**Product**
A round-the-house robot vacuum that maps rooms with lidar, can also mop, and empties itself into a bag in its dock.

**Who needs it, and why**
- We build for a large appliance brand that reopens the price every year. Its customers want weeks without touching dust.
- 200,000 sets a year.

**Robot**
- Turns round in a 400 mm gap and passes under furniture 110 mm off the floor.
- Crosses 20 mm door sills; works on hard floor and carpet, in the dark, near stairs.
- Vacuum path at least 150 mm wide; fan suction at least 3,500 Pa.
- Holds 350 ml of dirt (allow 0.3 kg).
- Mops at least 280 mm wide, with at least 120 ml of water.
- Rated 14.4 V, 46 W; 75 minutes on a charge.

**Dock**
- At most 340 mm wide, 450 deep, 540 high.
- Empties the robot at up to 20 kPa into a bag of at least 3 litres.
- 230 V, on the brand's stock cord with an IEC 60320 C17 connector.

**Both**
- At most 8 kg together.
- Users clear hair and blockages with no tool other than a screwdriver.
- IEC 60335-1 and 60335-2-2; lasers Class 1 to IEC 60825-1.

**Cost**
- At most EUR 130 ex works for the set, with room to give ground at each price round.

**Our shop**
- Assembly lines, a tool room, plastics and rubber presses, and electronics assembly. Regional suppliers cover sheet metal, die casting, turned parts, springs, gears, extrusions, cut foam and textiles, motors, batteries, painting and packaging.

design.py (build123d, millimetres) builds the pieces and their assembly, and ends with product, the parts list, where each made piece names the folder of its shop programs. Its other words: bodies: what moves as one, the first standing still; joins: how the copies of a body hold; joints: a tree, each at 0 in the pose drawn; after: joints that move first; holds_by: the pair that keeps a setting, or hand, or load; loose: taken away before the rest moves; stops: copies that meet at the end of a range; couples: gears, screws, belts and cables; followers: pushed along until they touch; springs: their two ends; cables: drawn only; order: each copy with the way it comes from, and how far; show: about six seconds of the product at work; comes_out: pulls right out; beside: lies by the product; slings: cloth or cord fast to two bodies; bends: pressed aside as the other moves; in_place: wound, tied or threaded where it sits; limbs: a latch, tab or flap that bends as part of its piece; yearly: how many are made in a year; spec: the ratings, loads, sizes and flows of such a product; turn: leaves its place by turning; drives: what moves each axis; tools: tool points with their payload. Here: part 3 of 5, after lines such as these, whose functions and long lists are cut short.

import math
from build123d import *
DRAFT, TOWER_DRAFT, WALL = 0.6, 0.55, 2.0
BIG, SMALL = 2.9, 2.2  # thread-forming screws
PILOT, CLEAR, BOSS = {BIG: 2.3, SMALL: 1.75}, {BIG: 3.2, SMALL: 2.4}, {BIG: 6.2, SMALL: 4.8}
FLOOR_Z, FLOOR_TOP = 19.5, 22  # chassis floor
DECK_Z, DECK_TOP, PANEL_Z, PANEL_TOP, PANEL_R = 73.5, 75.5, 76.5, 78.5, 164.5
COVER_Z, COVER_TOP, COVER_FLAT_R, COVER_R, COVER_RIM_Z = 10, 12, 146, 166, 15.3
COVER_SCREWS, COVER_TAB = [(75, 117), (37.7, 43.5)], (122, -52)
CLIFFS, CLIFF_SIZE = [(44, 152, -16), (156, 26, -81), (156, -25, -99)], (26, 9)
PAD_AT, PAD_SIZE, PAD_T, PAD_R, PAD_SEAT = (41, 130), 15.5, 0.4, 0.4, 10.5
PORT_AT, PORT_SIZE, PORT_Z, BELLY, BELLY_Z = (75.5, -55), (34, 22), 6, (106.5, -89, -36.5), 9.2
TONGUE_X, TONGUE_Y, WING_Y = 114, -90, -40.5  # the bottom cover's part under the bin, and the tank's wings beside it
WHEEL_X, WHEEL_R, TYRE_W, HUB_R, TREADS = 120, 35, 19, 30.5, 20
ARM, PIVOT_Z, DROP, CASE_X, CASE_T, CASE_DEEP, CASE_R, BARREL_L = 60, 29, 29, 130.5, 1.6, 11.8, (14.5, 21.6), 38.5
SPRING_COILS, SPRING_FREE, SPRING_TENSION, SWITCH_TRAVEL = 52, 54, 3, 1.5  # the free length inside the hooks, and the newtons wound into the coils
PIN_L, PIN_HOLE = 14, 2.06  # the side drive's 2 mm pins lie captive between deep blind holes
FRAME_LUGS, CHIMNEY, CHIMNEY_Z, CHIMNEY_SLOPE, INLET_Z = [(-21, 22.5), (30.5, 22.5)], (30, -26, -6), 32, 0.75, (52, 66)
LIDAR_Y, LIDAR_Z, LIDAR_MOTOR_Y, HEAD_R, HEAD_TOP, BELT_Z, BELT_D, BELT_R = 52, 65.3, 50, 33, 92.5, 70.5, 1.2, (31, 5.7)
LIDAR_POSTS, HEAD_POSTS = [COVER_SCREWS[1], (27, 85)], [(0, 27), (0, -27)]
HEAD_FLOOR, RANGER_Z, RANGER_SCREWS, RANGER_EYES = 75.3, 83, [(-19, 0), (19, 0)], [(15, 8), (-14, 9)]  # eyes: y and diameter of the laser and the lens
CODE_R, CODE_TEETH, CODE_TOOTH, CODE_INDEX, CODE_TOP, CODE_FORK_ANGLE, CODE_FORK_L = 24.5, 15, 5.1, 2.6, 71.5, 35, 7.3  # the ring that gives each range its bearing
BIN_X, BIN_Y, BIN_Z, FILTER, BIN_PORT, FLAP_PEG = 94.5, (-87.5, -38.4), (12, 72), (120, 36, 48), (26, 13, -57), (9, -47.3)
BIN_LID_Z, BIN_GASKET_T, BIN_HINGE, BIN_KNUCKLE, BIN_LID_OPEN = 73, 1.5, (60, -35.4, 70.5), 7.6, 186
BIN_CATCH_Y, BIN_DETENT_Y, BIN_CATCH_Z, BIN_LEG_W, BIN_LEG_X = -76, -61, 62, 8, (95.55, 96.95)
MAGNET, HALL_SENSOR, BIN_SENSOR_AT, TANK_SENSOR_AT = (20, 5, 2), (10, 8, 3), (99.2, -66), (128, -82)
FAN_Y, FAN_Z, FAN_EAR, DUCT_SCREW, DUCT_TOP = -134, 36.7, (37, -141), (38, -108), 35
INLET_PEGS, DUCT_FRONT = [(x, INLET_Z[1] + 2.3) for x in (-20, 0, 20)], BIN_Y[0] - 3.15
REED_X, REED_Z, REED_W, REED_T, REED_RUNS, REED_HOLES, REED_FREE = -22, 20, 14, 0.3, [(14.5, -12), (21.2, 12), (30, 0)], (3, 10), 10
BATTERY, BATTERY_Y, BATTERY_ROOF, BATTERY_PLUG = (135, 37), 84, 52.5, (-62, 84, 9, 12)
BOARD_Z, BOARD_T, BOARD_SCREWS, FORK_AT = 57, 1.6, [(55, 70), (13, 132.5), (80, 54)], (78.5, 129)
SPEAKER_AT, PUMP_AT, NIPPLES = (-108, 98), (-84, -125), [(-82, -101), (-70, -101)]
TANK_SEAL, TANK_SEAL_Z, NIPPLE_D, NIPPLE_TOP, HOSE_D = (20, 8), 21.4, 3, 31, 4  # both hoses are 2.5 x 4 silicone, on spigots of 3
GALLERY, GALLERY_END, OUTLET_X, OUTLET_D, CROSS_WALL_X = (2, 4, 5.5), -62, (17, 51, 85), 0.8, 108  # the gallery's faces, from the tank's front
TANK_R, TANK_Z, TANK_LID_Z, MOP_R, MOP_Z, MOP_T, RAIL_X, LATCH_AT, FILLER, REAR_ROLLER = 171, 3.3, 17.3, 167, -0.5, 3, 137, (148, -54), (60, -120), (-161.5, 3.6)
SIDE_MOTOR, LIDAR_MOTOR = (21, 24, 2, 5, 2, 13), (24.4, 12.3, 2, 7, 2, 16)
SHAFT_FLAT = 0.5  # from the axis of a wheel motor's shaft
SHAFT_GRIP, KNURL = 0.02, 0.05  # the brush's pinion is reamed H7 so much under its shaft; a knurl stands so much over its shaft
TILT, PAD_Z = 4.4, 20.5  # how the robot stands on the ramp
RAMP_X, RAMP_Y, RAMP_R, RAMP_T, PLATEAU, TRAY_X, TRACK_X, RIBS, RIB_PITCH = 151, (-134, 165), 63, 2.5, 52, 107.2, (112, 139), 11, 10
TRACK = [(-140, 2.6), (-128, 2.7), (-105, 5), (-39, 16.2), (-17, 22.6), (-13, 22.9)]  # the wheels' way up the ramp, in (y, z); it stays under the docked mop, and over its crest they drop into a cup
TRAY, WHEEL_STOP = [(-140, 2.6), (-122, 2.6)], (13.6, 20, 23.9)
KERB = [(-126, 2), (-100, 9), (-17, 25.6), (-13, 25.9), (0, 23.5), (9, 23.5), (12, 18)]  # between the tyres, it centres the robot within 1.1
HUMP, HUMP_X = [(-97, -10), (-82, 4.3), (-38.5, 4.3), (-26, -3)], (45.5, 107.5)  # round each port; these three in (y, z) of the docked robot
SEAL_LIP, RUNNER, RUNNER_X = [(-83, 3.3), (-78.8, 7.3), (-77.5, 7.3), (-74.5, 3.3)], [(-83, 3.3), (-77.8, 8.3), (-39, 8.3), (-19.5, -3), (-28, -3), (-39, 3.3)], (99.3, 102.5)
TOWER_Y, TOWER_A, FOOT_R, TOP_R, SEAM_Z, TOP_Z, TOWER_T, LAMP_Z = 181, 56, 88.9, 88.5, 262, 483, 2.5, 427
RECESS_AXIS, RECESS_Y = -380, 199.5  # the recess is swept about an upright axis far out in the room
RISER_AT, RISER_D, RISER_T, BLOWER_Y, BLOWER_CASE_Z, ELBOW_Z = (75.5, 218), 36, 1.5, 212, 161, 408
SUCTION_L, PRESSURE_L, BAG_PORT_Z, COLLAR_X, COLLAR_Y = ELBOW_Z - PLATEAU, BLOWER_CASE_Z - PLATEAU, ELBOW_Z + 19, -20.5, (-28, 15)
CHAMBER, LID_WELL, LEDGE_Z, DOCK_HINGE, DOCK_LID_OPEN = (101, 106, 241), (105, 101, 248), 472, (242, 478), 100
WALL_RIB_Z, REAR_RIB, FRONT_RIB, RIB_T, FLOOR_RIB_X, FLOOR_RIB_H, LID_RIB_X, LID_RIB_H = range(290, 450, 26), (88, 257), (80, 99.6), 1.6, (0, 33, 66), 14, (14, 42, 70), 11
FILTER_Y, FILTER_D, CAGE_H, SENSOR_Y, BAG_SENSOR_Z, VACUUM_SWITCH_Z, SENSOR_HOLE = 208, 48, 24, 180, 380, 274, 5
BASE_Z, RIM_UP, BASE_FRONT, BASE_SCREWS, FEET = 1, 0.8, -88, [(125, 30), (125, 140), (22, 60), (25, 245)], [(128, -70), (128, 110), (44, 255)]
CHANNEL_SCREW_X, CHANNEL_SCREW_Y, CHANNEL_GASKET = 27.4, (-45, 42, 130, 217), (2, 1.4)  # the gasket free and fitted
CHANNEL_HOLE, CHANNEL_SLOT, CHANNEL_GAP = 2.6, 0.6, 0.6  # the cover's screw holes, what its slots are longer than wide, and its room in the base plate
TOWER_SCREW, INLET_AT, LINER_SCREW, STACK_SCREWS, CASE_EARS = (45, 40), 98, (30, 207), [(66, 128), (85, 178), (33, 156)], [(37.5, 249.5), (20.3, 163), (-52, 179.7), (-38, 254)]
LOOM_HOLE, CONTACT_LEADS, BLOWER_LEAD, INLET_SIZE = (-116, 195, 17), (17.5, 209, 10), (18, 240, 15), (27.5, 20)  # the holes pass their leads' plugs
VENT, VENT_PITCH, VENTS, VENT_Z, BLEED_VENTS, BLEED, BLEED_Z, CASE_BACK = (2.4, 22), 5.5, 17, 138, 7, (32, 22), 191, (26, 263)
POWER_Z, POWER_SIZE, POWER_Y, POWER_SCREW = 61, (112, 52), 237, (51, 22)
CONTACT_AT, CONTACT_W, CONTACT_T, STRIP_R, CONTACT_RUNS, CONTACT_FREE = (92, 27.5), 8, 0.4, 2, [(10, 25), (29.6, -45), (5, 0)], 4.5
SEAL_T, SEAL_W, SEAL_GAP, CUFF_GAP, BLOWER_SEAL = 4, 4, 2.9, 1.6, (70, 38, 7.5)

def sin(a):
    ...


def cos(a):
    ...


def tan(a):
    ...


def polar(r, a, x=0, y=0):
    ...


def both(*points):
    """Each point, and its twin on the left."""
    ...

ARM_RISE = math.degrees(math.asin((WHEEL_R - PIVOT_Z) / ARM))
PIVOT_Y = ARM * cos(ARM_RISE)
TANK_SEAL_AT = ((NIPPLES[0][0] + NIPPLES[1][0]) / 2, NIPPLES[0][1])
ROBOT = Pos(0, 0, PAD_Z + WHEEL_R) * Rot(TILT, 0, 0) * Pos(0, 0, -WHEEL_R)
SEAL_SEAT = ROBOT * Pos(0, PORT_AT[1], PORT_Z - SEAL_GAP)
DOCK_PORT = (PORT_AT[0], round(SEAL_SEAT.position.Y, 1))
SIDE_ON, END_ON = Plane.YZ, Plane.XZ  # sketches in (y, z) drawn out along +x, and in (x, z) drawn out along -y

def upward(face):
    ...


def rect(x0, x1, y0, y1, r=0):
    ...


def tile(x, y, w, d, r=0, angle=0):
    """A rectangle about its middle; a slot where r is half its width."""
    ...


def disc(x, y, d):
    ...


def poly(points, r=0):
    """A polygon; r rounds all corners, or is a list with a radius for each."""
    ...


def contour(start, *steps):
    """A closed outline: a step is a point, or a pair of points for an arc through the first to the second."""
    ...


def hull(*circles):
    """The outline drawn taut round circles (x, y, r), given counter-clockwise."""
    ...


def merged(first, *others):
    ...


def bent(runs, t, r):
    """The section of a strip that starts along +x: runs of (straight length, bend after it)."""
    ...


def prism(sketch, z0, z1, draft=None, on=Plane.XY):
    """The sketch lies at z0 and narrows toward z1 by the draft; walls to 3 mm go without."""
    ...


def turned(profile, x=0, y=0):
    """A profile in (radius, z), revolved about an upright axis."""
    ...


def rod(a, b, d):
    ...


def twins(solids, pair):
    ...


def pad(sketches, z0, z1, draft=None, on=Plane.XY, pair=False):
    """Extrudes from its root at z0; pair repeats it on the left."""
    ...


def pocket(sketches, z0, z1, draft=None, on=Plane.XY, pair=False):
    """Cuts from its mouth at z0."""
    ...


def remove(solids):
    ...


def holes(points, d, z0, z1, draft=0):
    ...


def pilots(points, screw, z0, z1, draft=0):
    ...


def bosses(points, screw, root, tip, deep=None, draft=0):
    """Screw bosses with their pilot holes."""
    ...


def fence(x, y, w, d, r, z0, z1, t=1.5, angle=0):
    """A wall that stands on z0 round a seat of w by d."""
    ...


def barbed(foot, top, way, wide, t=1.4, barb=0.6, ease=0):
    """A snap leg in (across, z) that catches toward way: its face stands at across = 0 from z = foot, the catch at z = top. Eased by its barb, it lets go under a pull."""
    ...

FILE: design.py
def make_lidar_head():
    r = BELT_R[0]
    with BuildPart() as p:
        pad(disc(0, 0, 2 * r + 3.4), 68.2, BELT_Z - 0.9, 3)
        pad(disc(0, 0, 2 * r + 0.02), BELT_Z - 0.9, HEAD_FLOOR)
        remove(prism(disc(0, 0, 2 * r - 3.4), 68.2, HEAD_FLOOR - WALL, 2) - prism(disc(0, 0, 30), HEAD_FLOOR - WALL, 68.2, 2))
        pad([disc(*at, BOSS[SMALL] + 0.2) for at in RANGER_SCREWS], HEAD_FLOOR - WALL, 68.6, 2)
        pocket(disc(0, 0, 26.16), 68.2, HEAD_FLOOR - WALL)
        pocket([disc(0, 0, 22), tile(*polar(CODE_R, CODE_FORK_ANGLE), 8.4, 6.4, 0, CODE_FORK_ANGLE)], HEAD_FLOOR, HEAD_FLOOR - WALL)
        bosses(HEAD_POSTS, SMALL, HEAD_FLOOR, HEAD_TOP - 1.5, draft=DRAFT)
        pilots(RANGER_SCREWS, SMALL, HEAD_FLOOR, 69.6, DRAFT)
    return p.part


def head_windows(out=HEAD_R + 1):
    return [prism(disc(y, RANGER_Z, d), -22, -out, 0, SIDE_ON) for y, d in RANGER_EYES]


def make_lidar_head_cap():
    with BuildPart() as p:
        pad(disc(0, 0, 2 * HEAD_R), BELT_Z + 1.2, HEAD_TOP)
        fillet(p.edges().group_by(Axis.Z)[-1], 1.5)
        pocket(disc(0, 0, 2 * HEAD_R - 3), BELT_Z + 1.2, HEAD_TOP - 1.5)
        holes(HEAD_POSTS, CLEAR[SMALL], HEAD_TOP, HEAD_TOP - 1.5)
        remove(head_windows())
    return p.part


def make_lidar_pulley():
    r, bore = BELT_R[1], LIDAR_MOTOR[2] / 2 - 0.02
    with BuildPart() as p:
        add(turned([(bore, -1.5), (r + 1.2, -1.5), (r + 1.2, -0.8), (r, -0.6), (r, 0.6), (r + 1.2, 0.8), (r + 1.2, 1.5), (bore, 1.5)]))
    return p.part



def bin_plan(inset=0):
    return rect(-BIN_X + inset, BIN_X - inset, BIN_Y[0] + inset, BIN_Y[1] - inset, 5 - inset)


def bin_windows(out=2):
    """The inlet with the stepped holes for its flap, and the filter's window."""
    w, h, z = FILTER
    through = [rect(-CHIMNEY[0] + 1.5, CHIMNEY[0] - 1.5, *INLET_Z, 2), *[disc(*at, 2) for at in INLET_PEGS]]
    front = [prism(s, -BIN_Y[1] + deep, -BIN_Y[1] - out, 0, END_ON) for sketches, deep in ((through, 3), ([disc(*at, 3.2) for at in INLET_PEGS], 0.9)) for s in sketches]
    return front, prism(tile(0, z, w, h, 2), -BIN_Y[0] - 3, -BIN_Y[0] + out, 0, END_ON)


def reed_screws():
    return [(REED_X - x, BIN_PORT[2]) for x in REED_HOLES]


def peg(d, grip, head):
    """A rubber peg whose head is pulled through its hole."""
    return turned([(0, 0), (d / 2 + 0.05, 0), (d / 2 + 0.05, grip), (d / 2 + 0.35, grip), (d / 2 - 0.1, grip + head), (0, grip + head)])


def bin_hinge_bore(d, out=0):
    x, y, z = BIN_HINGE
    return rod((x - PIN_L / 2 - 0.5, y, z), (x + PIN_L / 2 + 0.5 + out, y, z), d)


def make_bin():
    low, top = BIN_Z
    with BuildPart() as p:
        pad(bin_plan(), top, low)
        pocket(bin_plan(WALL), top, low + WALL)
        pocket(tile(PORT_AT[0], BIN_PORT[2], *BIN_PORT[:2], 2), low + WALL, low, pair=True)
        holes([(PORT_AT[0] + x, y) for x, y in both(FLAP_PEG)], 2.5, low + WALL, low)
        bosses(reed_screws(), SMALL, low + WALL, REED_Z, 6.8)
        # Lugs for the lid's hinge pins, a ledge for each of its catches, and two ribs that take the magnet
        x, y, z = BIN_HINGE
        gap = BIN_KNUCKLE / 2 + 0.2
        pad([rect(x + a, x + b, BIN_Y[1] - 1, y + 2.5) for a, b in ((gap, PIN_L / 2), (-PIN_L / 2, -gap))], top, z - 2.5, pair=True)
        pad(tile(BIN_X, BIN_CATCH_Y, 2 * (BIN_LEG_X[0] - BIN_X - 0.1), BIN_LEG_W), top, BIN_CATCH_Z, pair=True)
        pad([tile(BIN_X - WALL - 1.5, BIN_SENSOR_AT[1] + s * (MAGNET[1] / 2 + 0.85), 3.5, 1.5) for s in (1, -1)], low + WALL, low + WALL + 12)
        front, rear = bin_windows()
        remove([*front, rear, *twins([bin_hinge_bore(1.97)], True)])
    return p.part

def catch_window():
    return rect(BIN_LEG_X[0] - 1, BIN_LEG_X[0] + 0.13, BIN_CATCH_Y - BIN_LEG_W / 2 - 0.2, BIN_CATCH_Y + BIN_LEG_W / 2 + 0.2)


def make_bin_lid():
    """Swings right open for tipping out and washing."""
    under, top, y = BIN_LID_Z, BIN_LID_Z + WALL, sum(BIN_Y) / 2
    hx, hy, hz = BIN_HINGE
    with BuildPart() as p:
        pad(bin_plan(), under, top)
        add(prism(bin_plan(3.4), under, under - 5) - prism(bin_plan(4.8), under - 5, under))
        pad(tile(20, y, 30, 24, 8), under, under - 10, pair=True)  # two finger wells
        pocket(tile(20, y, 26.4, 20.4, 6.2), top, under - 8.2, pair=True)
        # Two knuckles; at each end a catch that holds the lid shut, and a detent that holds the bin in its well with 8 N
        pad(rect(hx - BIN_KNUCKLE / 2, hx + BIN_KNUCKLE / 2, BIN_Y[1] - 1, hy + 2.55), under, top, pair=True)
        knuckle = prism(contour((hy - 2.55, under), (hy - 2.5, hz), ((hy, hz - 2.5), (hy + 2.5, hz)), (hy + 2.55, under)), 0, 90, 0, SIDE_ON)
        add(twins([knuckle & prism(tile(hx, hy, BIN_KNUCKLE, 10), under, hz - 3)], True))
        pad(rect(BIN_X - 2, BIN_LEG_X[1], BIN_CATCH_Y - 6, BIN_DETENT_Y + BIN_LEG_W / 2), under, top, pair=True)
        pocket(catch_window(), top, under, pair=True)
        add(twins([barbed(under, BIN_CATCH_Z - 0.05, -1, BIN_LEG_W, 1.25, 0.75).moved(Pos(BIN_LEG_X[0], BIN_CATCH_Y) * Rot(0, 0, -90)),
                   barbed(under, BIN_CATCH_Z, 1, BIN_LEG_W, 1.2, 0.85, 0.85).moved(Pos(BIN_LEG_X[1], BIN_DETENT_Y) * Rot(0, 0, -90))], True))
        remove(twins([bin_hinge_bore(2.15)], True))
    return p.part


def make_bin_gasket():
    """Soft foam under the lid, squeezed by a third."""
    with BuildPart() as p:
        pad(bin_plan(), 0, BIN_GASKET_T)
        pocket(bin_plan(3.2), BIN_GASKET_T, 0)
    return p.part


def make_inlet_flap():
    """Hangs inside the bin's inlet from three pegs; drawn flat, with the pegs up."""
    with BuildPart() as p:
        pad(rect(-CHIMNEY[0] - 0.5, CHIMNEY[0] + 0.5, INLET_Z[0] - 2, INLET_Z[1] + 4.4, 2), 0, -1)
        add([peg(2, 1.2, 0.7).moved(Pos(*at)) for at in INLET_PEGS])
    return p.part


def make_port_flap():
    """Under the right port: the robot's suction holds it shut, the dock's draws it open."""
    with BuildPart() as p:
        pad(tile(0, 0, PORT_SIZE[0] - 2.4, PORT_SIZE[1] - 1.4, 3.5), 0, -1.5)
        add([peg(2.5, WALL, 1.4).moved(Pos(x, y - PORT_AT[1])) for x, y in both(FLAP_PEG)])
    return p.part


def spring_strip(runs, w, t, screws):
    """Along x from the end of its foot."""
    with BuildPart() as p:
        pad(bent(runs, t, STRIP_R), -w / 2, w / 2, 0, END_ON)
        holes([(x, 0) for x in screws], CLEAR[SMALL], t, 0)
    return p.part


def make_port_reed():
    """Over the left port: its 1.7 N hold the robot's 4 kPa, and yield to the dock's blast."""
    return spring_strip(REED_RUNS, REED_W, REED_T, REED_HOLES)


def make_reed_pad():
    with BuildPart() as p:
        pad(tile(0, 0, BIN_PORT[0] + 4, BIN_PORT[1] + 4, 3), 0, 1.5)
    return p.part


def make_fan_duct():
    """Leads the air from the well's notch under the fan; its lintel completes the filter's seat."""
    z, y = FILTER[2] + FILTER[1] / 2 - 0.5, BIN_Y[0] - 1.1
    with BuildPart() as p:
        for t, feature in ((0, pad), (WALL, pocket)):
            feature(rect(-64 + t, 64 - t, -100 + t, -80, 4 - t), FLOOR_TOP, DECK_Z - 0.3 - t)
            feature(rect(-44 + t, 44 - t, -160 + t, -70, 16 - t), FLOOR_TOP, DUCT_TOP - t)
        pocket(rect(-70, 70, DUCT_FRONT + 0.55, -60), DECK_Z, FLOOR_TOP, 0)
        remove(prism(rect(-80, 80, DUCT_FRONT, -50), FLOOR_TOP, DECK_Z, 0.5))
        pad(tile(0, y - 1.4, FILTER[0] - 1.3, 2.8), DECK_Z - 0.3, z)
        bosses(both(FAN_EAR), BIG, DUCT_TOP - 1, DUCT_TOP + 10)
        holes([(0, FAN_Y)], 28, DUCT_TOP, DUCT_TOP - WALL)
        holes(both(DUCT_SCREW), CLEAR[BIG], DUCT_TOP, DUCT_TOP - WALL)
    return p.part


def washer(outer, inner, t):
    with BuildPart() as p:
        pad(disc(0, 0, outer), 0, t, 0)
        holes([(0, 0)], inner, t, 0)
    return p.part


def make_fan_seal():
    return washer(46, 28, 2.5)


def make_tank_seal():
    """Closed-cell foam between the chassis' nipples and the tank."""
    w, d = TANK_SEAL
    with BuildPart() as p:
        pad(tile(0, 0, w, d, d / 2), 0, 3)
        holes([(x - TANK_SEAL_AT[0], 0) for x, _ in NIPPLES], 2.6, 3, 0)
    return p.part


def tank_notch(grow):
    """The tank's front: two wings beside the bottom cover's tongue."""
    x, y, w = TONGUE_X + 0.7 + grow, TONGUE_Y - 0.7 - grow, WING_Y - 0.5 - grow
    return poly([(-190, w), (-x, w), (-x, y), (x, y), (x, w), (190, w), (190, 190), (-190, 190)], [0, 0, 18.7 + grow, 18.7 + grow, 0, 0, 0, 0])


def make_tank():
    y, z = REAR_ROLLER
    floor = TANK_Z + 1.8
    bowl = lambda t: turned([(0, TANK_Z + t), (TANK_R - 2.5 - t, TANK_Z + t), (TANK_R - t - 0.06, TANK_LID_Z - 1.8), (TANK_R - t, TANK_LID_Z), (0, TANK_LID_Z)])
    with BuildPart() as p:
        add(bowl(0) - prism(tank_notch(0.15), TANK_Z, TANK_LID_Z))
        # Two cross walls close the 150 ml water room, and the roller has a dry cell; the pump feeds a gallery along the front, which drips on the pad through eight outlets
        near, far, wall = GALLERY
        feed = lambda w: hull((*NIPPLES[1], w / 2), (NIPPLES[1][0], TONGUE_Y - 0.7 - near - 1, w / 2))
        walls = [*twins([prism(rect(CROSS_WALL_X, CROSS_WALL_X + 2, -150, -80), floor, TANK_LID_Z)], True), prism(rect(-11, 11, -175, y + 6.5, 3), floor, TANK_LID_Z),
                 prism(feed(5.2), floor, TANK_LID_Z), prism(tank_notch(wall + 0.2), floor, TANK_LID_Z) & prism(rect(-130, 130, -120, GALLERY_END + 1.8), floor, TANK_LID_Z)]
        remove(bowl(1.8).cut(prism(tank_notch(2), floor, TANK_LID_Z), *walls) & prism(rect(-180, 180, -180, -30), TANK_LID_Z, floor))
        add(prism(disc(0, y - 3, 30), TANK_Z, 1.5, 30) & prism(disc(0, 0, 2 * TANK_R - 5.4), 0, 5, 0))
        pocket(rect(-8.8, 8.8, y - 4.6, y + 4.6, 1), TANK_LID_Z, z + 2.5)
        pocket(rect(-7.2, 7.2, y - 1.06, y + 1.06), z + 2.5, z - 1.06)
        pocket(rect(-3.3, 3.3, y - 4, y + 4), z + 2.5, 1.5)
        gallery = prism(tank_notch(far), TANK_LID_Z, floor) - prism(tank_notch(near), floor, TANK_LID_Z)
        remove([gallery & prism(rect(-130, 130, -120, GALLERY_END), TANK_LID_Z, floor), prism(feed(1.9), TANK_LID_Z, floor)])
        middle = 0.7 + (near + far) / 2 - 0.05
        holes(both(*[(x, TONGUE_Y - middle) for x in OUTLET_X], (TONGUE_X + middle, GALLERY_END - 3)), OUTLET_D, floor, TANK_Z)
        pocket(rect(118, RAIL_X + 6, WING_Y - 4, WING_Y), TANK_LID_Z, 14.7, pair=True)  # lets the rail and a screw head in
    return p.part


def make_tank_top():
    top, (y, z), (lx, ly) = FLOOR_Z - 0.2, REAR_ROLLER, LATCH_AT
    with BuildPart() as p:
        pad(disc(0, 0, 2 * TANK_R) - tank_notch(0), TANK_LID_Z, top)
        # Slots for the rails, room for the cover's tabs, and two latch tongues
        pocket([rect(RAIL_X - 1.2, RAIL_X + 1.2, -70.3, WING_Y), rect(TONGUE_X, COVER_TAB[0] + 5.5, COVER_TAB[1] - 5.5, WING_Y),
                rect(lx - 4.3, lx + 4.3, ly - 15, ly + 3) - rect(lx - 3, lx + 3, ly - 16, ly + 1.7)], top, TANK_LID_Z, pair=True)
        pad(poly([(ly - 1.6, top), (ly + 1.6, top), (ly - 0.3, top + 0.8), (ly - 0.8, top + 0.8)]), lx - 3, lx + 3, 0, SIDE_ON, pair=True)  # they hold at 45 degrees, and a pull of 25 N frees them
        pad(tile(5.5, y, 3, 4), TANK_LID_Z, z + 2.6, pair=True)  # keep the roller's pin down
        pad(tile(5.5, y, 2.6, 1.8), z + 2.6, z + 1.1, pair=True)
        add(fence(*TANK_SENSOR_AT, MAGNET[1] + 0.2, MAGNET[0] + 0.2, 0, TANK_LID_Z, TANK_LID_Z - 1.5, 1.2))  # the magnet's seat
        pad(disc(*NIPPLES[0], 5.4), TANK_LID_Z, TANK_Z + 3)  # dip tube
        pocket(disc(*NIPPLES[0], 2.6), top, TANK_Z + 3)
        holes([NIPPLES[1]], 2.6, top, TANK_LID_Z)
        holes([FILLER], 14, top, TANK_LID_Z)
        pocket(poly([(TONGUE_Y, top - 1.5), (TONGUE_Y, top), (TONGUE_Y - 5, top)]), TANK_SEAL_AT[0] - 12, TANK_SEAL_AT[0] + 12, 0, SIDE_ON)  # lead-in under the seal
    return p.part


def make_tank_plug():
    with BuildPart() as p:
        add(turned([(0, 0), (7.05, 0), (7.05, -2), (7.5, -2.4), (6.6, -4), (0, -4)]))
        remove(prism(disc(0, 0, 10.5), 0, -2.5) - prism(tile(0, 0, 12, 2), 0, -2.5))
        holes([(0, 3.2)], 0.8, -2.5, -4)  # lets air in as the water leaves
    return p.part


def make_rear_roller():
    with BuildPart() as p:
        add(turned([(0.99, -3), (3, -3), (3.5, 0), (3, 3), (0.99, 3)]))
    return p.part


def mop_outline():
    notch = hull((0, REAR_ROLLER[0] - 3, 16), (0, -200, 30))
    return upward((disc(0, 0, 2 * MOP_R) - tank_notch(1) - notch + rect(-83, 83, -95, -85)).clean().faces()[0])


def make_mop_pad():
    with BuildPart() as p:
        pad(mop_outline(), 0, MOP_T)
    return p.part


# ---- Dock ----

def oval(r):
    return tile(0, TOWER_Y, 2 * (TOWER_A + r), 2 * r, r)


def lower_body(inset=0, top=SEAM_Z):
    return prism(oval(FOOT_R - inset), 0, top, TOWER_DRAFT)


def swept(profile):
    """A profile in (y, z) on the centre plane, swept round the recess."""
    face = profile.moved(Location(SIDE_ON)).rotate(Axis((0, RECESS_AXIS, 0), (0, 0, 1)), -25)
    return Solid.revolve(face, 50, Axis((0, RECESS_AXIS, 0), (0, 0, 1)))


def recess(t=0):
    """The hollow for the robot's nose, or a face t behind it."""
    y = RECESS_Y + t
    return swept(contour((40, -5), (y + 1, -5), (y - 1, 108 + t / 10), ((y - 5.6 - t / 8, 126.5 + t / 2), (181 + t * 0.57, 141.6 + t * 0.82)),
                         ((133 + t * 0.45, 170.6 + t * 0.9), (80, 190 + t * 1.05)), (40, 190 + t * 1.05)))


def deck(y):
    """The ramp's upper deck lies 2 mm under the plane of the robot's wheels."""
    return PAD_Z - 2.1 + y * tan(TILT)


def docked(points):
    """A side view of points (y, z) that go with the docked robot."""
    return poly([tuple((ROBOT * Pos(0, y, z)).position)[1:] for y, z in points])


def tray_plan(grow):
    return rect(-TRAY_X - grow, TRAY_X + grow, -130.5 - grow, 40, 28 + grow)


def ramp_air(t):
    """All above the ramp's upper face, or above a face t under it."""
    over = lambda line: prism(poly([(y, z - t) for y, z in [*line, (230, deck(230))]] + [(230, 70), (line[0][0], 70)]), -170, 170, 0, SIDE_ON)
    tracks = over([*TRACK, (-3, deck(-3))])
    tray = over([*TRAY, (-20, deck(-20))]) & prism(tray_plan(t), 27, -1, 3)
    slope = docked([(HUMP[0][0], -25), *HUMP, (HUMP[-1][0], -25)])
    if t:
        slope = upward(Face(slope.outer_wire().offset_2d(-t, Kind.INTERSECTION)))
    else:
        tracks -= prism(tray_plan(2.5), 0, 27) & prism(poly([*KERB, (KERB[-1][0], 0), (KERB[0][0], 0)]), -170, 170, 0, SIDE_ON)
    hump = prism(rect(HUMP_X[0] + t, HUMP_X[1] - t, -97 + t, 0, 14 - t), 2 - t / 2, 27, 12) & prism(slope, 0, 120, 0, SIDE_ON)
    back = RECESS_Y + t
    nose = swept(contour((-150, -5), (140 + t, -5), (back - 11.5, 33 - t / 2), ((back - 3.2, 38.5 - t / 2), (back, 47)), (back - 0.2, 60), (-150, 60)))
    return (tracks + tray).cut(*twins([hump], True)) & (nose + prism(rect(-200, 200, -200, 100), -5, 60, 0))


def ramp_plan(t):
    front = poly([(-RAMP_X + t, RAMP_Y[0] + t), (RAMP_X - t, RAMP_Y[0] + t), (RAMP_X - t, RAMP_Y[1] - t), (-RAMP_X + t, RAMP_Y[1] - t)], [RAMP_R - t, RAMP_R - t, 9 - t, 9 - t])
    return front, oval(FOOT_R - TOWER_T - 0.2 - t)


def ramp_pilots(out=0):
    y = TOWER_Y + FOOT_R - TOWER_T
    return [prism(disc(*at, PILOT[BIG] + 2 * out * tan(DRAFT)), -y - out, -y + 9, DRAFT, END_ON) for at in both(TOWER_SCREW)]


def contact_screws():
    return both((PAD_AT[0], CONTACT_AT[0] + 5))


def power_screws():
    return both((POWER_SCREW[0], POWER_Y + POWER_SCREW[1]), (POWER_SCREW[0], POWER_Y - POWER_SCREW[1]))


def port_outline(grow=0):
    return tile(0, 0, PORT_SIZE[0] - 1 + 2 * grow, PORT_SIZE[1] - 1 + 2 * grow, 3.5 + grow)


def duct_plan(grow=0):
    """The right air duct under the ramp, from its port to its riser."""
    x, y = DOCK_PORT
    return rect(x - 20.4 - grow, x + 20.4 + grow, y - 14.9 - grow, 237.9 + grow, 4 + grow)


def channel_screws():
    return [(PORT_AT[0] + s * CHANNEL_SCREW_X, y) for y in CHANNEL_SCREW_Y for s in (1, -1)]


def channel_holes(d):
    """The middle four are round and locate the cover; those at its ends are slots along the duct."""
    return [disc(x, y, d) if y in CHANNEL_SCREW_Y[1:-1] else tile(x, y, d, d + CHANNEL_SLOT, d / 2) for x, y in channel_screws()]


def channel_plan(grow=0):
    return merged(duct_plan(3.3 + grow), *[tile(PORT_AT[0], y, 2 * CHANNEL_SCREW_X + 8 + 2 * grow, 8 + 2 * grow, 4 + grow) for y in CHANNEL_SCREW_Y])


def track_z(y):
    return next(z0 + (y - y0) * (z1 - z0) / (y1 - y0) for (y0, z0), (y1, z1) in zip(TRACK, TRACK[1:]) if y <= y1)


def make_ramp():
    t, (x, y), plate = RAMP_T, DOCK_PORT, BASE_Z + 2
    seal = plate + CHANNEL_GASKET[1]
    with BuildPart() as p:
        pad(list(ramp_plan(0)), 0, PLATEAU)
        add(lower_body(0, PLATEAU) & recess(-0.3))  # the cheeks that carry on the tower's side
        remove(ramp_air(0))
        # The room under it, less the walls of the two air ducts and the bosses
        room = prism(ramp_plan(t)[0], 0, PLATEAU - t) + prism(ramp_plan(t)[1], 0, PLATEAU - t) - ramp_air(t)
        duct = lambda low: prism(duct_plan(2.1), PLATEAU, low) - prism(duct_plan(), low, PLATEAU)
        posts = [prism(disc(*at, 7.4), PLATEAU, BASE_Z + 4) for at in BASE_SCREWS]
        posts += [prism(disc(*LINER_SCREW, 6), PLATEAU, PLATEAU - 8), prism(disc(*contact_screws()[0], 5.2), PLATEAU, CONTACT_AT[1] - 8.5),
                  prism(rect(TOWER_SCREW[0] - 3, TOWER_SCREW[0] + 3, 256, 280), PLATEAU, TOWER_SCREW[1] - 3.2)]
        lugs = [prism(tile(px - math.copysign(1.6, px - x), py, 9, 5.8, 2.9), PLATEAU, seal) for px, py in channel_screws()]
        remove(room.cut(duct(seal), duct(plate).mirror(Plane.YZ), *twins(posts, True), *lugs))
        pocket(rect(-200, 200, -200, 300), 0, RIM_UP)  # the dock stands on its rubber feet
        # Ribbed tracks, the wheels' pads and stops, guide rails, the caster's pad
        for k in range(RIBS):
            at = TRACK[-2][0] - 4 - k * RIB_PITCH
            outer = min(TRACK_X[1], RAMP_X - RAMP_R + math.sqrt((RAMP_R - 3.5) ** 2 - max(RAMP_Y[0] + RAMP_R - at, 0) ** 2))
            pad(tile((TRACK_X[0] + outer) / 2, at, outer - TRACK_X[0], 2.8, 1.4), track_z(at) - 0.5, track_z(at) + 0.9, 20, pair=True)
        pad(rect(WHEEL_X - 9.5, WHEEL_X + 12, -12, 12, 2), PAD_Z - 2.9, PAD_Z, pair=True)
        pad(rect(WHEEL_X - 9.5, WHEEL_X + 12, *WHEEL_STOP[:2], 2.2), deck(WHEEL_STOP[0]) - 0.5, WHEEL_STOP[2], 20, pair=True)
        pad(poly([(34, deck(34) - 0.5), (40, deck(40) + 1.5), (168, deck(168) + 1.5), (176, deck(168) + 6), (178, deck(168) + 6), (178, deck(178) - 0.5)]), 122, 126, 0, SIDE_ON, pair=True)
        pad(poly([(60, deck(60) - 0.3), (110, deck(110) + 2), (145, deck(145) + 2), (150, deck(150) - 0.3)]), -14, 14, 0, SIDE_ON)
        pad(tile(*contact_screws()[0], 10, 11, 2), CONTACT_AT[1] - 2.6, CONTACT_AT[1], pair=True)
        # The brush guard's skids cross each seal on a runner, and the belly on a lip: the foam is only pressed from above
        add(twins([prism(docked(SEAL_LIP), 0, 120, 0, SIDE_ON) & prism(rect(x - 21, RUNNER_X[0] + 1, -100, -60), 15, 27, 20),
                   prism(docked(RUNNER), 0, 120, 0, SIDE_ON) & prism(rect(*RUNNER_X, -100, 0), 14, 27)], True))
        # On the plateau: the risers' sockets, the power board's bosses, the beacon's seat
        socket = RISER_D + 2 * CUFF_GAP
        add([*twins([fence(*RISER_AT, socket, socket, socket / 2, PLATEAU, PLATEAU + 8, 1.5)], True), fence(0, 207, 20, 5, 0, PLATEAU, PLATEAU + 3, 1.3)])
        bosses(power_screws(), SMALL, PLATEAU, POWER_Z)
        holes(both(RISER_AT), RISER_D - 2 * RISER_T, PLATEAU, PLATEAU - t)
        pocket(disc(*CONTACT_LEADS), PLATEAU, PLATEAU - t)
        seat = prism(port_outline(SEAL_W + 0.4).moved(Pos(x, y)), 24, 16) & prism(tile(x, 0, 60, 60), 0, 10, 0).moved(SEAL_SEAT)
        remove(twins([seat], True))  # the port seals' seats lean as the robot does
        pocket(port_outline().moved(Pos(x, y)), 24, 15, pair=True)
        holes(both((PAD_AT[0], CONTACT_AT[0] - 5)), 5.5, 30, 20)  # each lead's ring tag comes up through these
        pilots(both(*BASE_SCREWS), BIG, BASE_Z + 4, BASE_Z + 13)
        pilots(channel_screws(), SMALL, seal, seal + 6.5)
        pilots(both(LINER_SCREW), SMALL, PLATEAU, PLATEAU - 6.3)
        pilots(contact_screws(), SMALL, CONTACT_AT[1], CONTACT_AT[1] - 7.3)
        remove(ramp_pilots())
    return p.part


def make_base_plate():
    """Closes the ramp and its clean air duct from below."""
    front, rear = ramp_plan(RAMP_T + 0.3)
    with BuildPart() as p:
        pad(merged(front - rect(-200, 200, -200, BASE_FRONT), rear), BASE_Z, BASE_Z + 2)
        pocket(channel_plan(CHANNEL_GAP), BASE_Z, BASE_Z + 2)
        pad([disc(*at, 10) for at in both(*BASE_SCREWS)], BASE_Z + 2, BASE_Z + 4)
        holes(both(*BASE_SCREWS), 6.4, BASE_Z, BASE_Z + 2)
        holes(both(*BASE_SCREWS), CLEAR[BIG], BASE_Z + 4, BASE_Z + 2)
    return p.part


def make_channel_cover():
    """The user sees a plug of dirt through it, and unscrews it to clear the whole duct."""
    top = BASE_Z + 2
    with BuildPart() as p:
        pad(channel_plan(), BASE_Z, top)
        pad([disc(*at, 7.6) for at in channel_screws()], top, top + CHANNEL_GASKET[1])
        pocket(channel_holes(4.8), BASE_Z, top)
        pocket(channel_holes(CHANNEL_HOLE), top + CHANNEL_GASKET[1], top)
    return p.part


def make_channel_gasket():
    """Soft foam, squeezed by 30 %."""
    with BuildPart() as p:
        pad(duct_plan(3.2), 0, CHANNEL_GASKET[0])
        pocket(duct_plan(-0.6), CHANNEL_GASKET[0], 0)
    return p.part


def make_port_seal():
    """A ring of soft foam, which the robot's belly squeezes by 28 %."""
    with BuildPart() as p:
        pad(port_outline(SEAL_W), 0, SEAL_T, 0)
        pocket(port_outline(), SEAL_T, 0, 0)
    return p.part


def make_dock_contact():
    """Bent 2.5 higher than it sits, it presses with 1 N."""
    return spring_strip(CONTACT_RUNS, CONTACT_W, CONTACT_T, [CONTACT_RUNS[0][0] / 2])


def make_liner():
    """Black to the eye, in a grade that passes infrared: the beacon sends and listens through it."""
    with BuildPart() as p:
        add(recess(WALL) & lower_body(TOWER_T + 0.2) & prism(rect(-200, 200, 0, 300), PLATEAU, SEAM_Z, 0))
        pad(rect(LINER_SCREW[0] - 5, LINER_SCREW[0] + 5, RECESS_Y - 1, LINER_SCREW[1] + 3.4, 1), PLATEAU, PLATEAU + WALL, pair=True)  # feet
        remove(recess())
        holes(both(LINER_SCREW), CLEAR[SMALL], PLATEAU + WALL, PLATEAU)
    return p.part


def rear_openings(out=5):
    """For the mains inlet and two screws, vents for the power board, and above them vents for the blower's bleed air."""
    y = TOWER_Y + FOOT_R
    vents = [tile((k - (count - 1) / 2) * VENT_PITCH, z, *VENT, 1) for count, z in ((VENTS, VENT_Z), (BLEED_VENTS, BLEED_Z)) for k in range(count)]
    return [prism(s, -y + 5, -y - out, 0, END_ON) for s in (tile(0, INLET_AT, *INLET_SIZE, 1.5), *[disc(*at, CLEAR[BIG]) for at in both(TOWER_SCREW)], *vents)]


def make_lower_tower():
    under = SEAM_Z - TOWER_T
    with BuildPart() as p:
        add(lower_body())
        remove([lower_body(TOWER_T, under), recess()])
        pocket(oval(FOOT_R + 5), 0, RIM_UP)
        # Its deck carries the blower case below and the upper tower above
        holes(CASE_EARS + stack_screws(), CLEAR[BIG], SEAM_Z, under)
        pocket([disc(0, BLOWER_Y, BLOWER_SEAL[0] - 0.4), disc(*RISER_AT, RISER_D + 0.4), disc(*LOOM_HOLE)], SEAM_Z, under)
        remove(rear_openings())
    return p.part


def stack_screws():
    return both(*STACK_SCREWS)


def lamp_slot(out=5):
    y = TOWER_Y - TOP_R
    return prism(tile(0, LAMP_Z, 13, 2.2, 1.1), -y - 4, -y + out, 0, END_ON)


def make_upper_tower():
    floor = SEAM_Z + TOWER_T
    with BuildPart() as p:
        pad(oval(TOP_R), TOP_Z, SEAM_Z, TOWER_DRAFT)
        chamfer(p.edges().group_by(Axis.Z)[0], 0.7)
        pocket(oval(TOP_R - TOWER_T), TOP_Z, floor, TOWER_DRAFT)
        pocket([disc(0, BLOWER_Y, BLOWER_SEAL[0] - 0.4), disc(*RISER_AT, RISER_D + 0.4), disc(*LOOM_HOLE), *[disc(*at, 7) for at in CASE_EARS],
                *[disc(*at, CLEAR[BIG]) for at in stack_screws()]], floor, SEAM_Z)
        remove(lamp_slot())
    return p.part


def make_light_guide():
    """Drawn with its face at z = 0."""
    with BuildPart() as p:
        pad(tile(0, 0, 12.9, 2.1, 1.05), -TOWER_T, 0)
        pad(tile(0, 0, 18, 8, 2), -TOWER_T, -TOWER_T - 1.5)
    return p.part


def chamber_plan(size, inset, rear_r):
    x, y0, y1 = size
    return poly([(-x + inset, y0 + inset), (x - inset, y0 + inset), (x - inset, y1 - inset), (-x + inset, y1 - inset)], [46 - inset, 46 - inset, rear_r - inset, rear_r - inset])


def hinge_bores(x0, x1, d):
    return [rod((s * x0, *DOCK_HINGE), (s * x1, *DOCK_HINGE), d) for s in (1, -1)]


def chamber_side(z):
    """Faces outward on the chamber's left wall."""
    return facing((-CHAMBER[0] + (LEDGE_Z - WALL - z) * tan(TOWER_DRAFT), SENSOR_Y, z), (-cos(TOWER_DRAFT), 0, -sin(TOWER_DRAFT)), (0, 1, 0))


def sensor_holes(out=3):
    return [prism(disc(SENSOR_Y, z, SENSOR_HOLE), -CHAMBER[0] + 5, -CHAMBER[0] - out, 0, SIDE_ON) for z in (BAG_SENSOR_Z, VACUUM_SWITCH_Z)]


def make_bag_chamber():
    """Ribbed to bear the blower's 20 kPa."""
    floor, plate, (_, front, rear) = SEAM_Z + TOWER_T, TOP_Z - WALL, CHAMBER
    inside = floor + WALL
    with BuildPart() as p:
        pad(oval(TOP_R - TOWER_T - 0.2), TOP_Z, plate)
        pad(chamber_plan(LID_WELL, -2.4, 1.2), plate, LEDGE_Z - WALL)
        pad(chamber_plan(CHAMBER, 0, 15), LEDGE_Z - WALL, floor, TOWER_DRAFT)
        pad([tile(0, z, 2 * REAR_RIB[0] - 2, RIB_T + 0.1) for z in WALL_RIB_Z], -rear + 3, -REAR_RIB[1], 0.7, END_ON)
        rib_plan = prism(rect(-FRONT_RIB[0] + 1, FRONT_RIB[0] - 1, FRONT_RIB[1], 150, 18), floor, plate, 0)
        add([prism(tile(0, z, 2 * FRONT_RIB[0], RIB_T + 0.2), -front - 12, -FRONT_RIB[1], 0.7, END_ON) & rib_plan for z in WALL_RIB_Z])
        pocket(chamber_plan(LID_WELL, 0, 1.2), TOP_Z, LEDGE_Z)
        # Its room, less the floor's ribs, which also hold the bag off the floor, and the screws' bosses
        ribs = [prism(rect(x - RIB_T / 2, x + RIB_T / 2, 100, end), inside, inside + FLOOR_RIB_H) for x, end in zip(FLOOR_RIB_X, (FILTER_Y - FILTER_D / 2 - 4.5, 245, 190))]
        posts = [prism(disc(*at, BOSS[BIG] + 0.3), inside, inside + FLOOR_RIB_H - 3) for at in stack_screws()]
        remove(prism(chamber_plan(CHAMBER, WALL, 15), LEDGE_Z, inside, TOWER_DRAFT).cut(ribs[0], *twins(ribs[1:], True), *posts))
        add(fence(0, FILTER_Y, FILTER_D, FILTER_D, FILTER_D / 2, inside, inside + 3))
        pocket([*(disc(0, BLOWER_Y, 36) - tile(0, BLOWER_Y, 40, 2) - tile(0, BLOWER_Y, 2, 40)).faces(), disc(*RISER_AT, RISER_D + 0.1)], inside, floor)
        pilots(stack_screws(), BIG, floor, floor + 9)
        remove([*hinge_bores(LID_WELL[0] - 1, LID_WELL[0] + 4, 2.98), *sensor_holes()])
    return p.part


def cage_body(t):
    """The cage's outside, or a face t inside it."""
    r = FILTER_D / 2 + 3.8 - t
    return turned([(0, 0), (r, 0), (r - 3 * tan(DRAFT), 3), (r - (CAGE_H - 3 - t) * tan(5), CAGE_H - t), (0, CAGE_H - t)])


def make_filter_cage():
    """Keeps the bag off the blower's filter, and leaves the air 40 cm2."""
    with BuildPart() as p:
        pad([tile(0, 0, 2 * FILTER_D, 4, 0, 60 * k) for k in range(3)], 3, CAGE_H, 2)
        pad(disc(0, 0, 2 * FILTER_D), 0, 3)
        add(fence(0, 0, 30, 30, 15, CAGE_H - WALL, CAGE_H, 2.4))
        add(cage_body(0), mode=Mode.INTERSECT)
        remove(cage_body(WALL))
    return p.part


def make_dock_lid():
    x, (y, z) = LID_WELL[0] - 0.5, DOCK_HINGE
    plate, rib = TOP_Z - TOWER_T, LEDGE_Z + 2
    with BuildPart() as p:
        pad(chamber_plan((x, LID_WELL[1] + 0.5, y + 2.6), 0, 1), TOP_Z, plate)
        # A rib that presses the gasket, two knuckles and a finger well
        add(prism(chamber_plan(CHAMBER, -1.2, 15), plate, rib) - prism(chamber_plan(CHAMBER, 0.4, 15), rib, plate))
        # Ribs across it bear the suction, and step down inside the gasket
        for inset, low in ((-0.4, LEDGE_Z + 3.3), (3.2, plate - LID_RIB_H)):
            within = prism(chamber_plan(CHAMBER, inset, 15), plate, low)
            add(twins([prism(rect(at - RIB_T / 2, at + RIB_T / 2, 90, 260), plate, plate - LID_RIB_H) & within for at in LID_RIB_X], True))
        pad(rect(x - 6, x, y - 2.7, y + 2.6), plate, z - 2.6, pair=True)
        pad(tile(0, 122, 54, 18, 6), plate, TOP_Z - 9)
        pocket(tile(0, 122, 50, 14, 4), TOP_Z, TOP_Z - 7)
        remove(hinge_bores(x - 4.5, x + 1, 3.15))
    return p.part


def make_lid_gasket():
    with BuildPart() as p:
        pad(chamber_plan(CHAMBER, -2.4, 15), 0, 3)
        pocket(chamber_plan(CHAMBER, 1.8, 15), 3, 0)
    return p.part


def riser(length):
    return washer(RISER_D, RISER_D - 2 * RISER_T, length)


def make_suction_riser():
    return riser(SUCTION_L)


def make_pressure_riser():
    return riser(PRESSURE_L)


def make_riser_cuff():
    """The risers plug into these, so that the tower lifts off the ramp."""
    inner, outer = RISER_D / 2 - 0.4, RISER_D / 2 + CUFF_GAP + 0.05
    with BuildPart() as p:
        add(turned([(inner, 0), (outer, 0), (outer, 8), (inner + 0.8, 8), (inner, 6.2)]))
    return p.part


def elbow_port(out=0):
    return prism(disc(0, BAG_PORT_Z, 28 + 2 * out * tan(DRAFT)), COLLAR_X - out, -6, DRAFT, SIDE_ON)


def make_bag_elbow():
    """Caps the suction riser, about its axis, with rails for the bag's collar."""
    low, top, (y0, y1) = ELBOW_Z - 8, BAG_PORT_Z + 20, COLLAR_Y
    with BuildPart() as p:
        pad(merged(disc(0, 0, RISER_D + 3.8), rect(COLLAR_X + 1, -8, -16.2, 16.2), rect(COLLAR_X - 5, COLLAR_X + 2.4, y0 - 2.6, y1 + 4.4)), low, top)
        pocket([rect(COLLAR_X - 2.9, COLLAR_X + 0.1, y0 - 0.6, y1 + 2.6), rect(COLLAR_X - 7, COLLAR_X - 1, y0 + 2, y1)], top, low + WALL)
        pocket(disc(0, 0, RISER_D + 0.1), low, ELBOW_Z)
        pocket(disc(0, 0, RISER_D - 1), ELBOW_Z, top - WALL)
        for z0, z1 in ((low, BAG_PORT_Z - 11.5), (top, BAG_PORT_Z + 11.5)):
            holes([(COLLAR_X + 3.4, s * 12.8) for s in (1, -1)], 3.4, z0, z1, 1)
        remove(elbow_port(0.5))
    return p.part

def blower_case_plan(inset):
    x, y = CASE_BACK
    return merged(hull((0, BLOWER_Y, 50.5 - inset), (-RISER_AT[0], RISER_AT[1], 22.5 - inset)), rect(-x + inset, x - inset, BLOWER_Y, y - inset, 6 - inset))


def bleed_window(out=2):
    return prism(tile(0, BLEED_Z, *BLEED, 2), -CASE_BACK[1] + 3.5, -CASE_BACK[1] - out, 0, END_ON)


def make_blower_case():
    top, floor, (x, y) = SEAM_Z - TOWER_T, BLOWER_CASE_Z + WALL, RISER_AT
    with BuildPart() as p:
        pad(blower_case_plan(0), top, BLOWER_CASE_Z)
        pad([disc(*at, 7) for at in CASE_EARS], top, top - 11)
        pocket(blower_case_plan(WALL), top, floor)
        add([fence(0, BLOWER_Y, 32, 32, 16, floor, floor + 6), fence(-x, y, RISER_D + 0.1, RISER_D + 0.1, (RISER_D + 0.1) / 2, BLOWER_CASE_Z, BLOWER_CASE_Z - 8, 1.8)])
        pocket([disc(-x, y, RISER_D - 2 * RISER_T), disc(*BLOWER_LEAD)], floor, BLOWER_CASE_Z)
        remove(bleed_window())  # a bleed that eases the blast into the bin and sheds the motor's heat, through a filter straight out of the tower
        pilots(CASE_EARS, BIG, top, top - 8.5)
    return p.part


def make_blower_cradle():
    with BuildPart() as p:
        add(turned([(4, 0), (16.05, 0), (16.05, 10), (11.95, 10), (11.95, 4), (4, 4)]))
    return p.part


def make_blower_seal():
    """Reaches through both towers' floors, and is squeezed by 27 % under the bag chamber."""
    return washer(*BLOWER_SEAL)


def make_blower_filter():
    with BuildPart() as p:
        pad(disc(0, 0, FILTER_D + 0.4), 0, 8, 0)
    return p.part


def make_exhaust_filter():
    """Fills the gap between the blower case and the tower's vents, so that no bleed air reaches the power board."""
    with BuildPart() as p:
        pad(tile(0, 0, BLEED[0] + 8, BLEED[1] + 10, 2), 0, 4.5, 0)
    return p.part


def make_power_board():
    with BuildPart() as p:
        pad(tile(0, 0, *POWER_SIZE), 0, BOARD_T)
        holes([(x, y - POWER_Y) for x, y in power_screws()], 2.7, BOARD_T, 0)
    return p.part


# ---- Bought parts ----

def screw(d, length, head, high, point):
    with BuildPart() as p:
        add(turned([(0, -length), (d * (0.1 if point else 0.38), -length), (d / 2, -length + d * (0.8 if point else 0.12)), (d / 2, 0), (head / 2, 0), (head / 2, 0.55 * high), (0.32 * head, high), (0, high)]))
        pocket([tile(0, 0, 0.55 * head, 0.14 * head, 0, a) for a in (0, 90)], high, 0.4 * high, 0)
    return p.part


def tapping(d, length):
    return screw(d, length, 1.9 * d, 0.83 * d, True)


def dowel(d, length):
    with BuildPart() as p:
        add(turned([(0, 0), (0.4 * d, 0), (d / 2, 0.1 * d), (d / 2, length - 0.1 * d), (0.4 * d, length), (0, length)]))
    return p.part


def bearing(bore, outer, width, split_at):
    """Inner and outer ring."""
    return washer(split_at, bore, width), washer(outer, split_at + 0.4, width)


def motor_can(motor, encoder=False):
    """Its face at z = 0, the screws on x."""
    d, length, shaft, _, thread, pitch = motor
    with BuildPart() as p:
        pad(disc(0, 0, d), 0, -length, 0)
        chamfer(p.edges().filter_by(GeomType.CIRCLE), 0.5)
        pad(disc(0, 0, 6), 0, 1.4)
        if encoder:
            pad(disc(0, 0, d - 2), -length, -length - 1.6)
            pad(tile(0, 8.2, 9, 3), -length - 1.6, -length - 6, 0)
        holes([(0, 0)], shaft + 0.06, 1.4, -length - 1.6)
        holes([(s * pitch / 2, 0) for s in (1, -1)], thread, 0, -4)
    return p.part


def motor_shaft(motor, encoder=False, knurled=0):
    _, length, shaft, out, _, _ = motor
    with BuildPart() as p:
        pad(disc(0, 0, shaft), out, -length + (-2 if encoder else 0.5), 0)
        if knurled:
            pad(disc(0, 0, shaft + KNURL), out, out - knurled)
        if encoder:
            pad(disc(0, 0, 12), -length - 1.8, -length - 4.5)  # magnet disc
            pocket(rect(SHAFT_FLAT, shaft, -shaft, shaft), out, 1.7, 0)
    return p.part


def make_fan_housing():
    with BuildPart() as p:
        pad([disc(0, 0, 66), rect(0, 34, 12, 32)], 0, 25, 0)
        pad(disc(0, 0, 42), 25, 33, 0)
        ears = [(x, y - FAN_Y) for x, y in both(FAN_EAR)]
        pad([hull((*at, 4), (at[0] * 0.7, at[1], 6)) for at in ears], DUCT_TOP + 10 - FAN_Z, DUCT_TOP + 12 - FAN_Z)
        pocket([disc(0, 0, 62), rect(0, 35, 14, 30)], 2, 23, 0)
        holes([(0, 0)], 27, 0, 2)
        holes([(0, 0)], 4.06, 23, 31)
        holes(ears, CLEAR[BIG], 0, 25)
    return p.part


def impeller(d, eye, low, high, blades):
    """Straight, backward-leaning blades between two shrouds; the eye looks toward low."""
    way = math.copysign(1, high - low)
    pad(disc(0, 0, d), high, high - way * 1.5)
    add(prism(disc(0, 0, d), low, low + way) - prism(disc(0, 0, eye), low, low + way))
    pad([hull((*polar(eye / 2 + 1, 360 * k / blades), 0.6), (*polar(d / 2 - 1, 360 * k / blades + 40), 0.6)) for k in range(blades)], low + way, high - way * 1.5, 0)


def make_fan_rotor():
    with BuildPart() as p:
        impeller(54, 26, 2.5, 22.5, 9)
        pad(disc(0, 0, 4), 22.5, 30.8, 0)
    return p.part


def make_blower_housing():
    with BuildPart() as p:
        add(turned([(0, 0), (12, 0), (12, 7), (31, 9), (31, 62), (46, 64), (46, 88), (42, 92), (19, 92), (19, 90), (44, 86), (44, 68), (15.5, 68), (15.5, 12), (4.03, 12), (4.03, 2), (0, 2)]))
        holes([polar(38, 45 * k) for k in range(8)], 8, 69, 61)
    return p.part


def make_blower_rotor():
    with BuildPart() as p:
        add(turned([(0, 2.2), (4, 2.2), (4, 13), (15, 13), (15, 60), (4, 60), (4, 71), (0, 71)]))
        impeller(84, 36, 84, 70, 9)
    return p.part


def make_battery():
    """Eight 18650 cells and their protection board in a sleeve."""
    length, side = BATTERY
    with BuildPart() as p:
        pad([disc(a * side / 4, b * side / 4, side / 2 - 0.1) for a in (1, -1) for b in (1, -1)] + [tile(0, 0, side - 5, side - 5, 6)], -length / 2, length / 2, 0, SIDE_ON)
        for end in (1, -1):
            pad(tile(0, 0, side, side, 8), end * length / 2, end * (length / 2 - 3), 0, SIDE_ON)
        pad(tile(BATTERY_PLUG[0], 0, 8, 10), 0, side / 2, 0)  # its contacts
    return p.part


def make_battery_pad():
    with BuildPart() as p:
        pad(tile(0, 0, 90, 26, 3), 0, 2)
    return p.part


def block(w, d, h, r=0):
    with BuildPart() as p:
        pad(tile(0, 0, w, d, r), 0, h, 0)
    return p.part


def barbs(wide, opening, catch, start):
    """The two wedges by which a case snaps into its opening."""
    half = opening / 2
    add([prism(poly([(s * (half - 0.3), catch), (s * (half + 0.5), catch), (s * (half - 0.3), start)]), -wide / 2, wide / 2, 0, SIDE_ON) for s in (1, -1)])


def make_battery_socket():
    """Its sprung blades meet the pack as that is pushed up into its bay."""
    _, _, w, d = BATTERY_PLUG
    with BuildPart() as p:
        pad(tile(0, 0, w + 2, d + 4, 1), BATTERY_ROOF - WALL, COVER_TOP + BATTERY[1])
        pad(tile(0, 0, w - 0.2, d - 0.2, 1), BATTERY_ROOF - WALL, BATTERY_ROOF + 2.6, 0)
        barbs(5, d, BATTERY_ROOF + 0.05, BATTERY_ROOF + 2.6)
    return p.part


def make_cliff_sensor():
    w, d = CLIFF_SIZE
    with BuildPart() as p:
        pad(tile(0, 0, w - 0.2, d - 0.2, 3), FLOOR_TOP, 15.5, 0)
        barbs(6, d, FLOOR_Z - 0.05, 16.5)
        pad(tile(0, 0, w + 2.4, d - 2, 2), FLOOR_TOP, FLOOR_TOP + 4, 0)
        pocket([tile(s * 5.8, 0, 10, 5.5, 1.5) for s in (1, -1)], 15.5, 16.7)
    return p.part


def eyed(w, d, h, eyes):
    """A sensor in its case, looking along +y through round eyes (x, z, diameter)."""
    with BuildPart() as p:
        pad(tile(0, 0, w, d, 1), 0, h, 0)
        pad([disc(*eye) for eye in eyes], -d / 2, -d / 2 - 1.5, 0, END_ON)
    return p.part


def make_light_fork(high=9):
    with BuildPart() as p:
        pad(tile(0, 0, 8, 6), 0, high, 0)
        pocket(tile(0, 0, 3, 6), high, 2.5, 0)
    return p.part


def make_drop_switch():
    with BuildPart() as p:
        pad(tile(0, 0, 6.6, 5), 0, 6.4, 0)
        pad([disc(s * 2, 0, 1.5) for s in (1, -1)], 0, -WALL)
        pocket(rect(-2.6, 2.6, 1 - SWITCH_TRAVEL, 2.5), 3.4, 5.6)
    return p.part


def make_drop_plunger():
    """The wheel case's horn presses it in by 1.1 when the wheel hangs free."""
    with BuildPart() as p:
        pad(rect(-2.55, 2.55, 1, 4.4), 3.45, 5.55)
    return p.part


def make_ranger():
    """Laser, lens and image sensor on their board, whose tab carries the code ring's light fork."""
    with BuildPart() as p:
        pad([tile(0, 0, 46, 36, 8), tile(*polar(CODE_R - 2, CODE_FORK_ANGLE), 13, 8, 1, CODE_FORK_ANGLE)], HEAD_FLOOR, HEAD_FLOOR + 1.6)
        pad([rect(2, 12, -21, 21), rect(12, 13.6, -18, 18)], HEAD_FLOOR + 1.6, 89, 0)
        pad([disc(y, RANGER_Z, d) for y, d in RANGER_EYES], 2, -22, 0, SIDE_ON)
        holes(RANGER_SCREWS, CLEAR[SMALL], HEAD_FLOOR + 1.6, HEAD_FLOOR)
    return p.part


def make_belt():
    line = hull((0, 0, BELT_R[0] + BELT_D / 2), (0, LIDAR_MOTOR_Y, BELT_R[1] + BELT_D / 2)).outer_wire()
    with BuildPart() as p:
        add(Solid.sweep(Face(Wire.make_circle(BELT_D / 2, Plane(line @ 0, z_dir=line % 0))), line))
    return p.part


def make_filter():
    """Pleated paper in a foam-edged frame, whose flange seals on the bin's well; z runs into the bin."""
    w, h, _ = FILTER
    with BuildPart() as p:
        pad(tile(0, 0, w + 0.6, h + 0.6, 2), 0, 10, 0)
        pad(tile(0, 0, w + 6, h + 6, 4), 0, -1.6, 30)
        pocket(tile(0, 0, w - 5, h - 5), -1.6, 10, 0)
        zigzag = [(-w / 2 + 2 + k * (w - 4) / 30, 1 + 7 * (k % 2)) for k in range(31)]
        pad(poly(zigzag + [(x, z + 0.8) for x, z in zigzag[::-1]]), 2 - h / 2, h / 2 - 2, 0, END_ON)
    return p.part


def make_clip():
    """DIN 6799 for a groove of 3.2."""
    with BuildPart() as p:
        pad(disc(0, 0, 7), 0, 0.6)
        pocket([disc(0, 0, 3.2), poly([(0, -1.3), (4, -1.6), (4, 1.6), (0, 1.3)])], 0.6, 0)
    return p.part


def make_pump():
    with BuildPart() as p:
        pad(tile(0, 0, 35.8, 15.8, 1), 0, 6, 0)
        pad(rect(2, 17.9, -7.9, 7.9, 1), 6, 18, 0)
        add([rod((-17.5, 0, 10), (2, 0, 10), 15), *[rod((x, 0, 18), (x, 0, 22), 3) for x in (6, 14)]])
    return p.part


def make_speaker():
    with BuildPart() as p:
        add(turned([(0, 1.5), (12, 0), (13.9, 0), (13.9, 3), (8, 5), (8, 8), (0, 8)]))
    return p.part


def make_mains_inlet():
    """IEC 60320 C18, snap-in for a 27.5 x 20 cut-out; its flange bears on z = 0."""
    w, d = INLET_SIZE
    with BuildPart() as p:
        pad(tile(0, 0, w + 3, d + 2.5, 2), 0, 1.5)
        pad(tile(0, 0, w - 0.2, d - 0.2, 1.5), 0, -17.5, 0)
        barbs(10, d, -TOWER_T - 0.05, -10)
        pocket(poly([(-12.2, 8.2), (-12.2, -3), (-7, -8.2), (7, -8.2), (12.2, -3), (12.2, 8.2)], 1.5), 1.5, -15.5, 0)
        pad([tile(s * 7, 2, 2, 4) for s in (1, -1)], -15.5, -1, 0)
    return p.part


def make_grommet():
    """Slit, for a wall of 2; it closes round the blower's two leads."""
    r = BLOWER_LEAD[2] / 2
    with BuildPart() as p:
        add(turned([(0, -1.5), (r + 2, -1.5), (r + 2, 0), (r + 0.05, 0), (r + 0.05, WALL), (r + 0.8, WALL), (r - 0.8, WALL + 2), (0, WALL + 2)]))
        holes([(s * 1.6, 0) for s in (1, -1)], 2.3, -1.5, WALL + 2)
    return p.part


def nosed(w, d, h):
    """A sensor whose nose looks through a hole in the wall that it is bonded to."""
    with BuildPart() as p:
        pad(tile(0, 0, w, d, 1), 0, h, 0)
        pad(disc(0, 0, SENSOR_HOLE - 0.2), 0, -WALL + 0.2)
    return p.part


def make_dust_bag():
    """About the suction riser's axis."""
    x, y = RISER_AT
    plan = lambda t: poly([(-96 + t - x, 111 + t - y), (96 - t - x, 111 + t - y), (96 - t - x, 182 - t - y), (47 - t - x, 182 - t - y), (47 - t - x, 235 - t - y), (-96 + t - x, 235 - t - y)],
                          [43 - t, 43 - t, 8, 4, 2, 13 - t])
    low = SEAM_Z + TOWER_T + WALL + FLOOR_RIB_H + 0.5
    dent = lambda t: prism(disc(-x, FILTER_Y - y, FILTER_D + 22 + 2 * t), low - 1, low + CAGE_H - FLOOR_RIB_H + t, 30)  # where it lies on the filter's cage
    with BuildPart() as p:
        pad(plan(0), low, 468, 0)
        pad(rect(COLLAR_X - 2.45, COLLAR_X - 0.75, COLLAR_Y[0], COLLAR_Y[1] + 2), ELBOW_Z - 6, BAG_PORT_Z + 32, 0)
        pad(disc(0, BAG_PORT_Z, 32), COLLAR_X - 0.75, COLLAR_X + 0.2, 0, SIDE_ON)  # its soft ring bears on the elbow
        pad(disc(0, BAG_PORT_Z, 29.6), COLLAR_X - 8.5, COLLAR_X - 2, 0, SIDE_ON)
        remove([prism(plan(0.6), low + 0.6, 467.4, 0) - dent(0.8), dent(0)])
        pocket(disc(0, BAG_PORT_Z, 27), COLLAR_X - 9.5, COLLAR_X + 1, 0, SIDE_ON)
    return p.part


# ---- Places ----

def at(x=0, y=0, z=0, turn=0):
    """A place in the robot as it stands on the dock."""
    return ROBOT * Pos(x, y, z) * Rot(0, 0, turn)


def spot(x, y, z):
    return list(at(x, y, z).position)


def way(x, y, z):
    return list((Rot(TILT, 0, 0) * Pos(x, y, z)).position)


def facing(origin, z_dir, x_dir=(1, 0, 0)):
    return Location(Plane(origin, x_dir=x_dir, z_dir=z_dir))


FLIP = Rot(180, 0, 0)
CASES = [ROBOT * facing((s * CASE_X, PIVOT_Y, PIVOT_Z), (s, 0, 0), (0, -cos(ARM_RISE), sin(ARM_RISE))) for s in (1, -1)]
HUBS = [case * Pos(ARM, 0, WHEEL_X - CASE_X) for case in CASES]
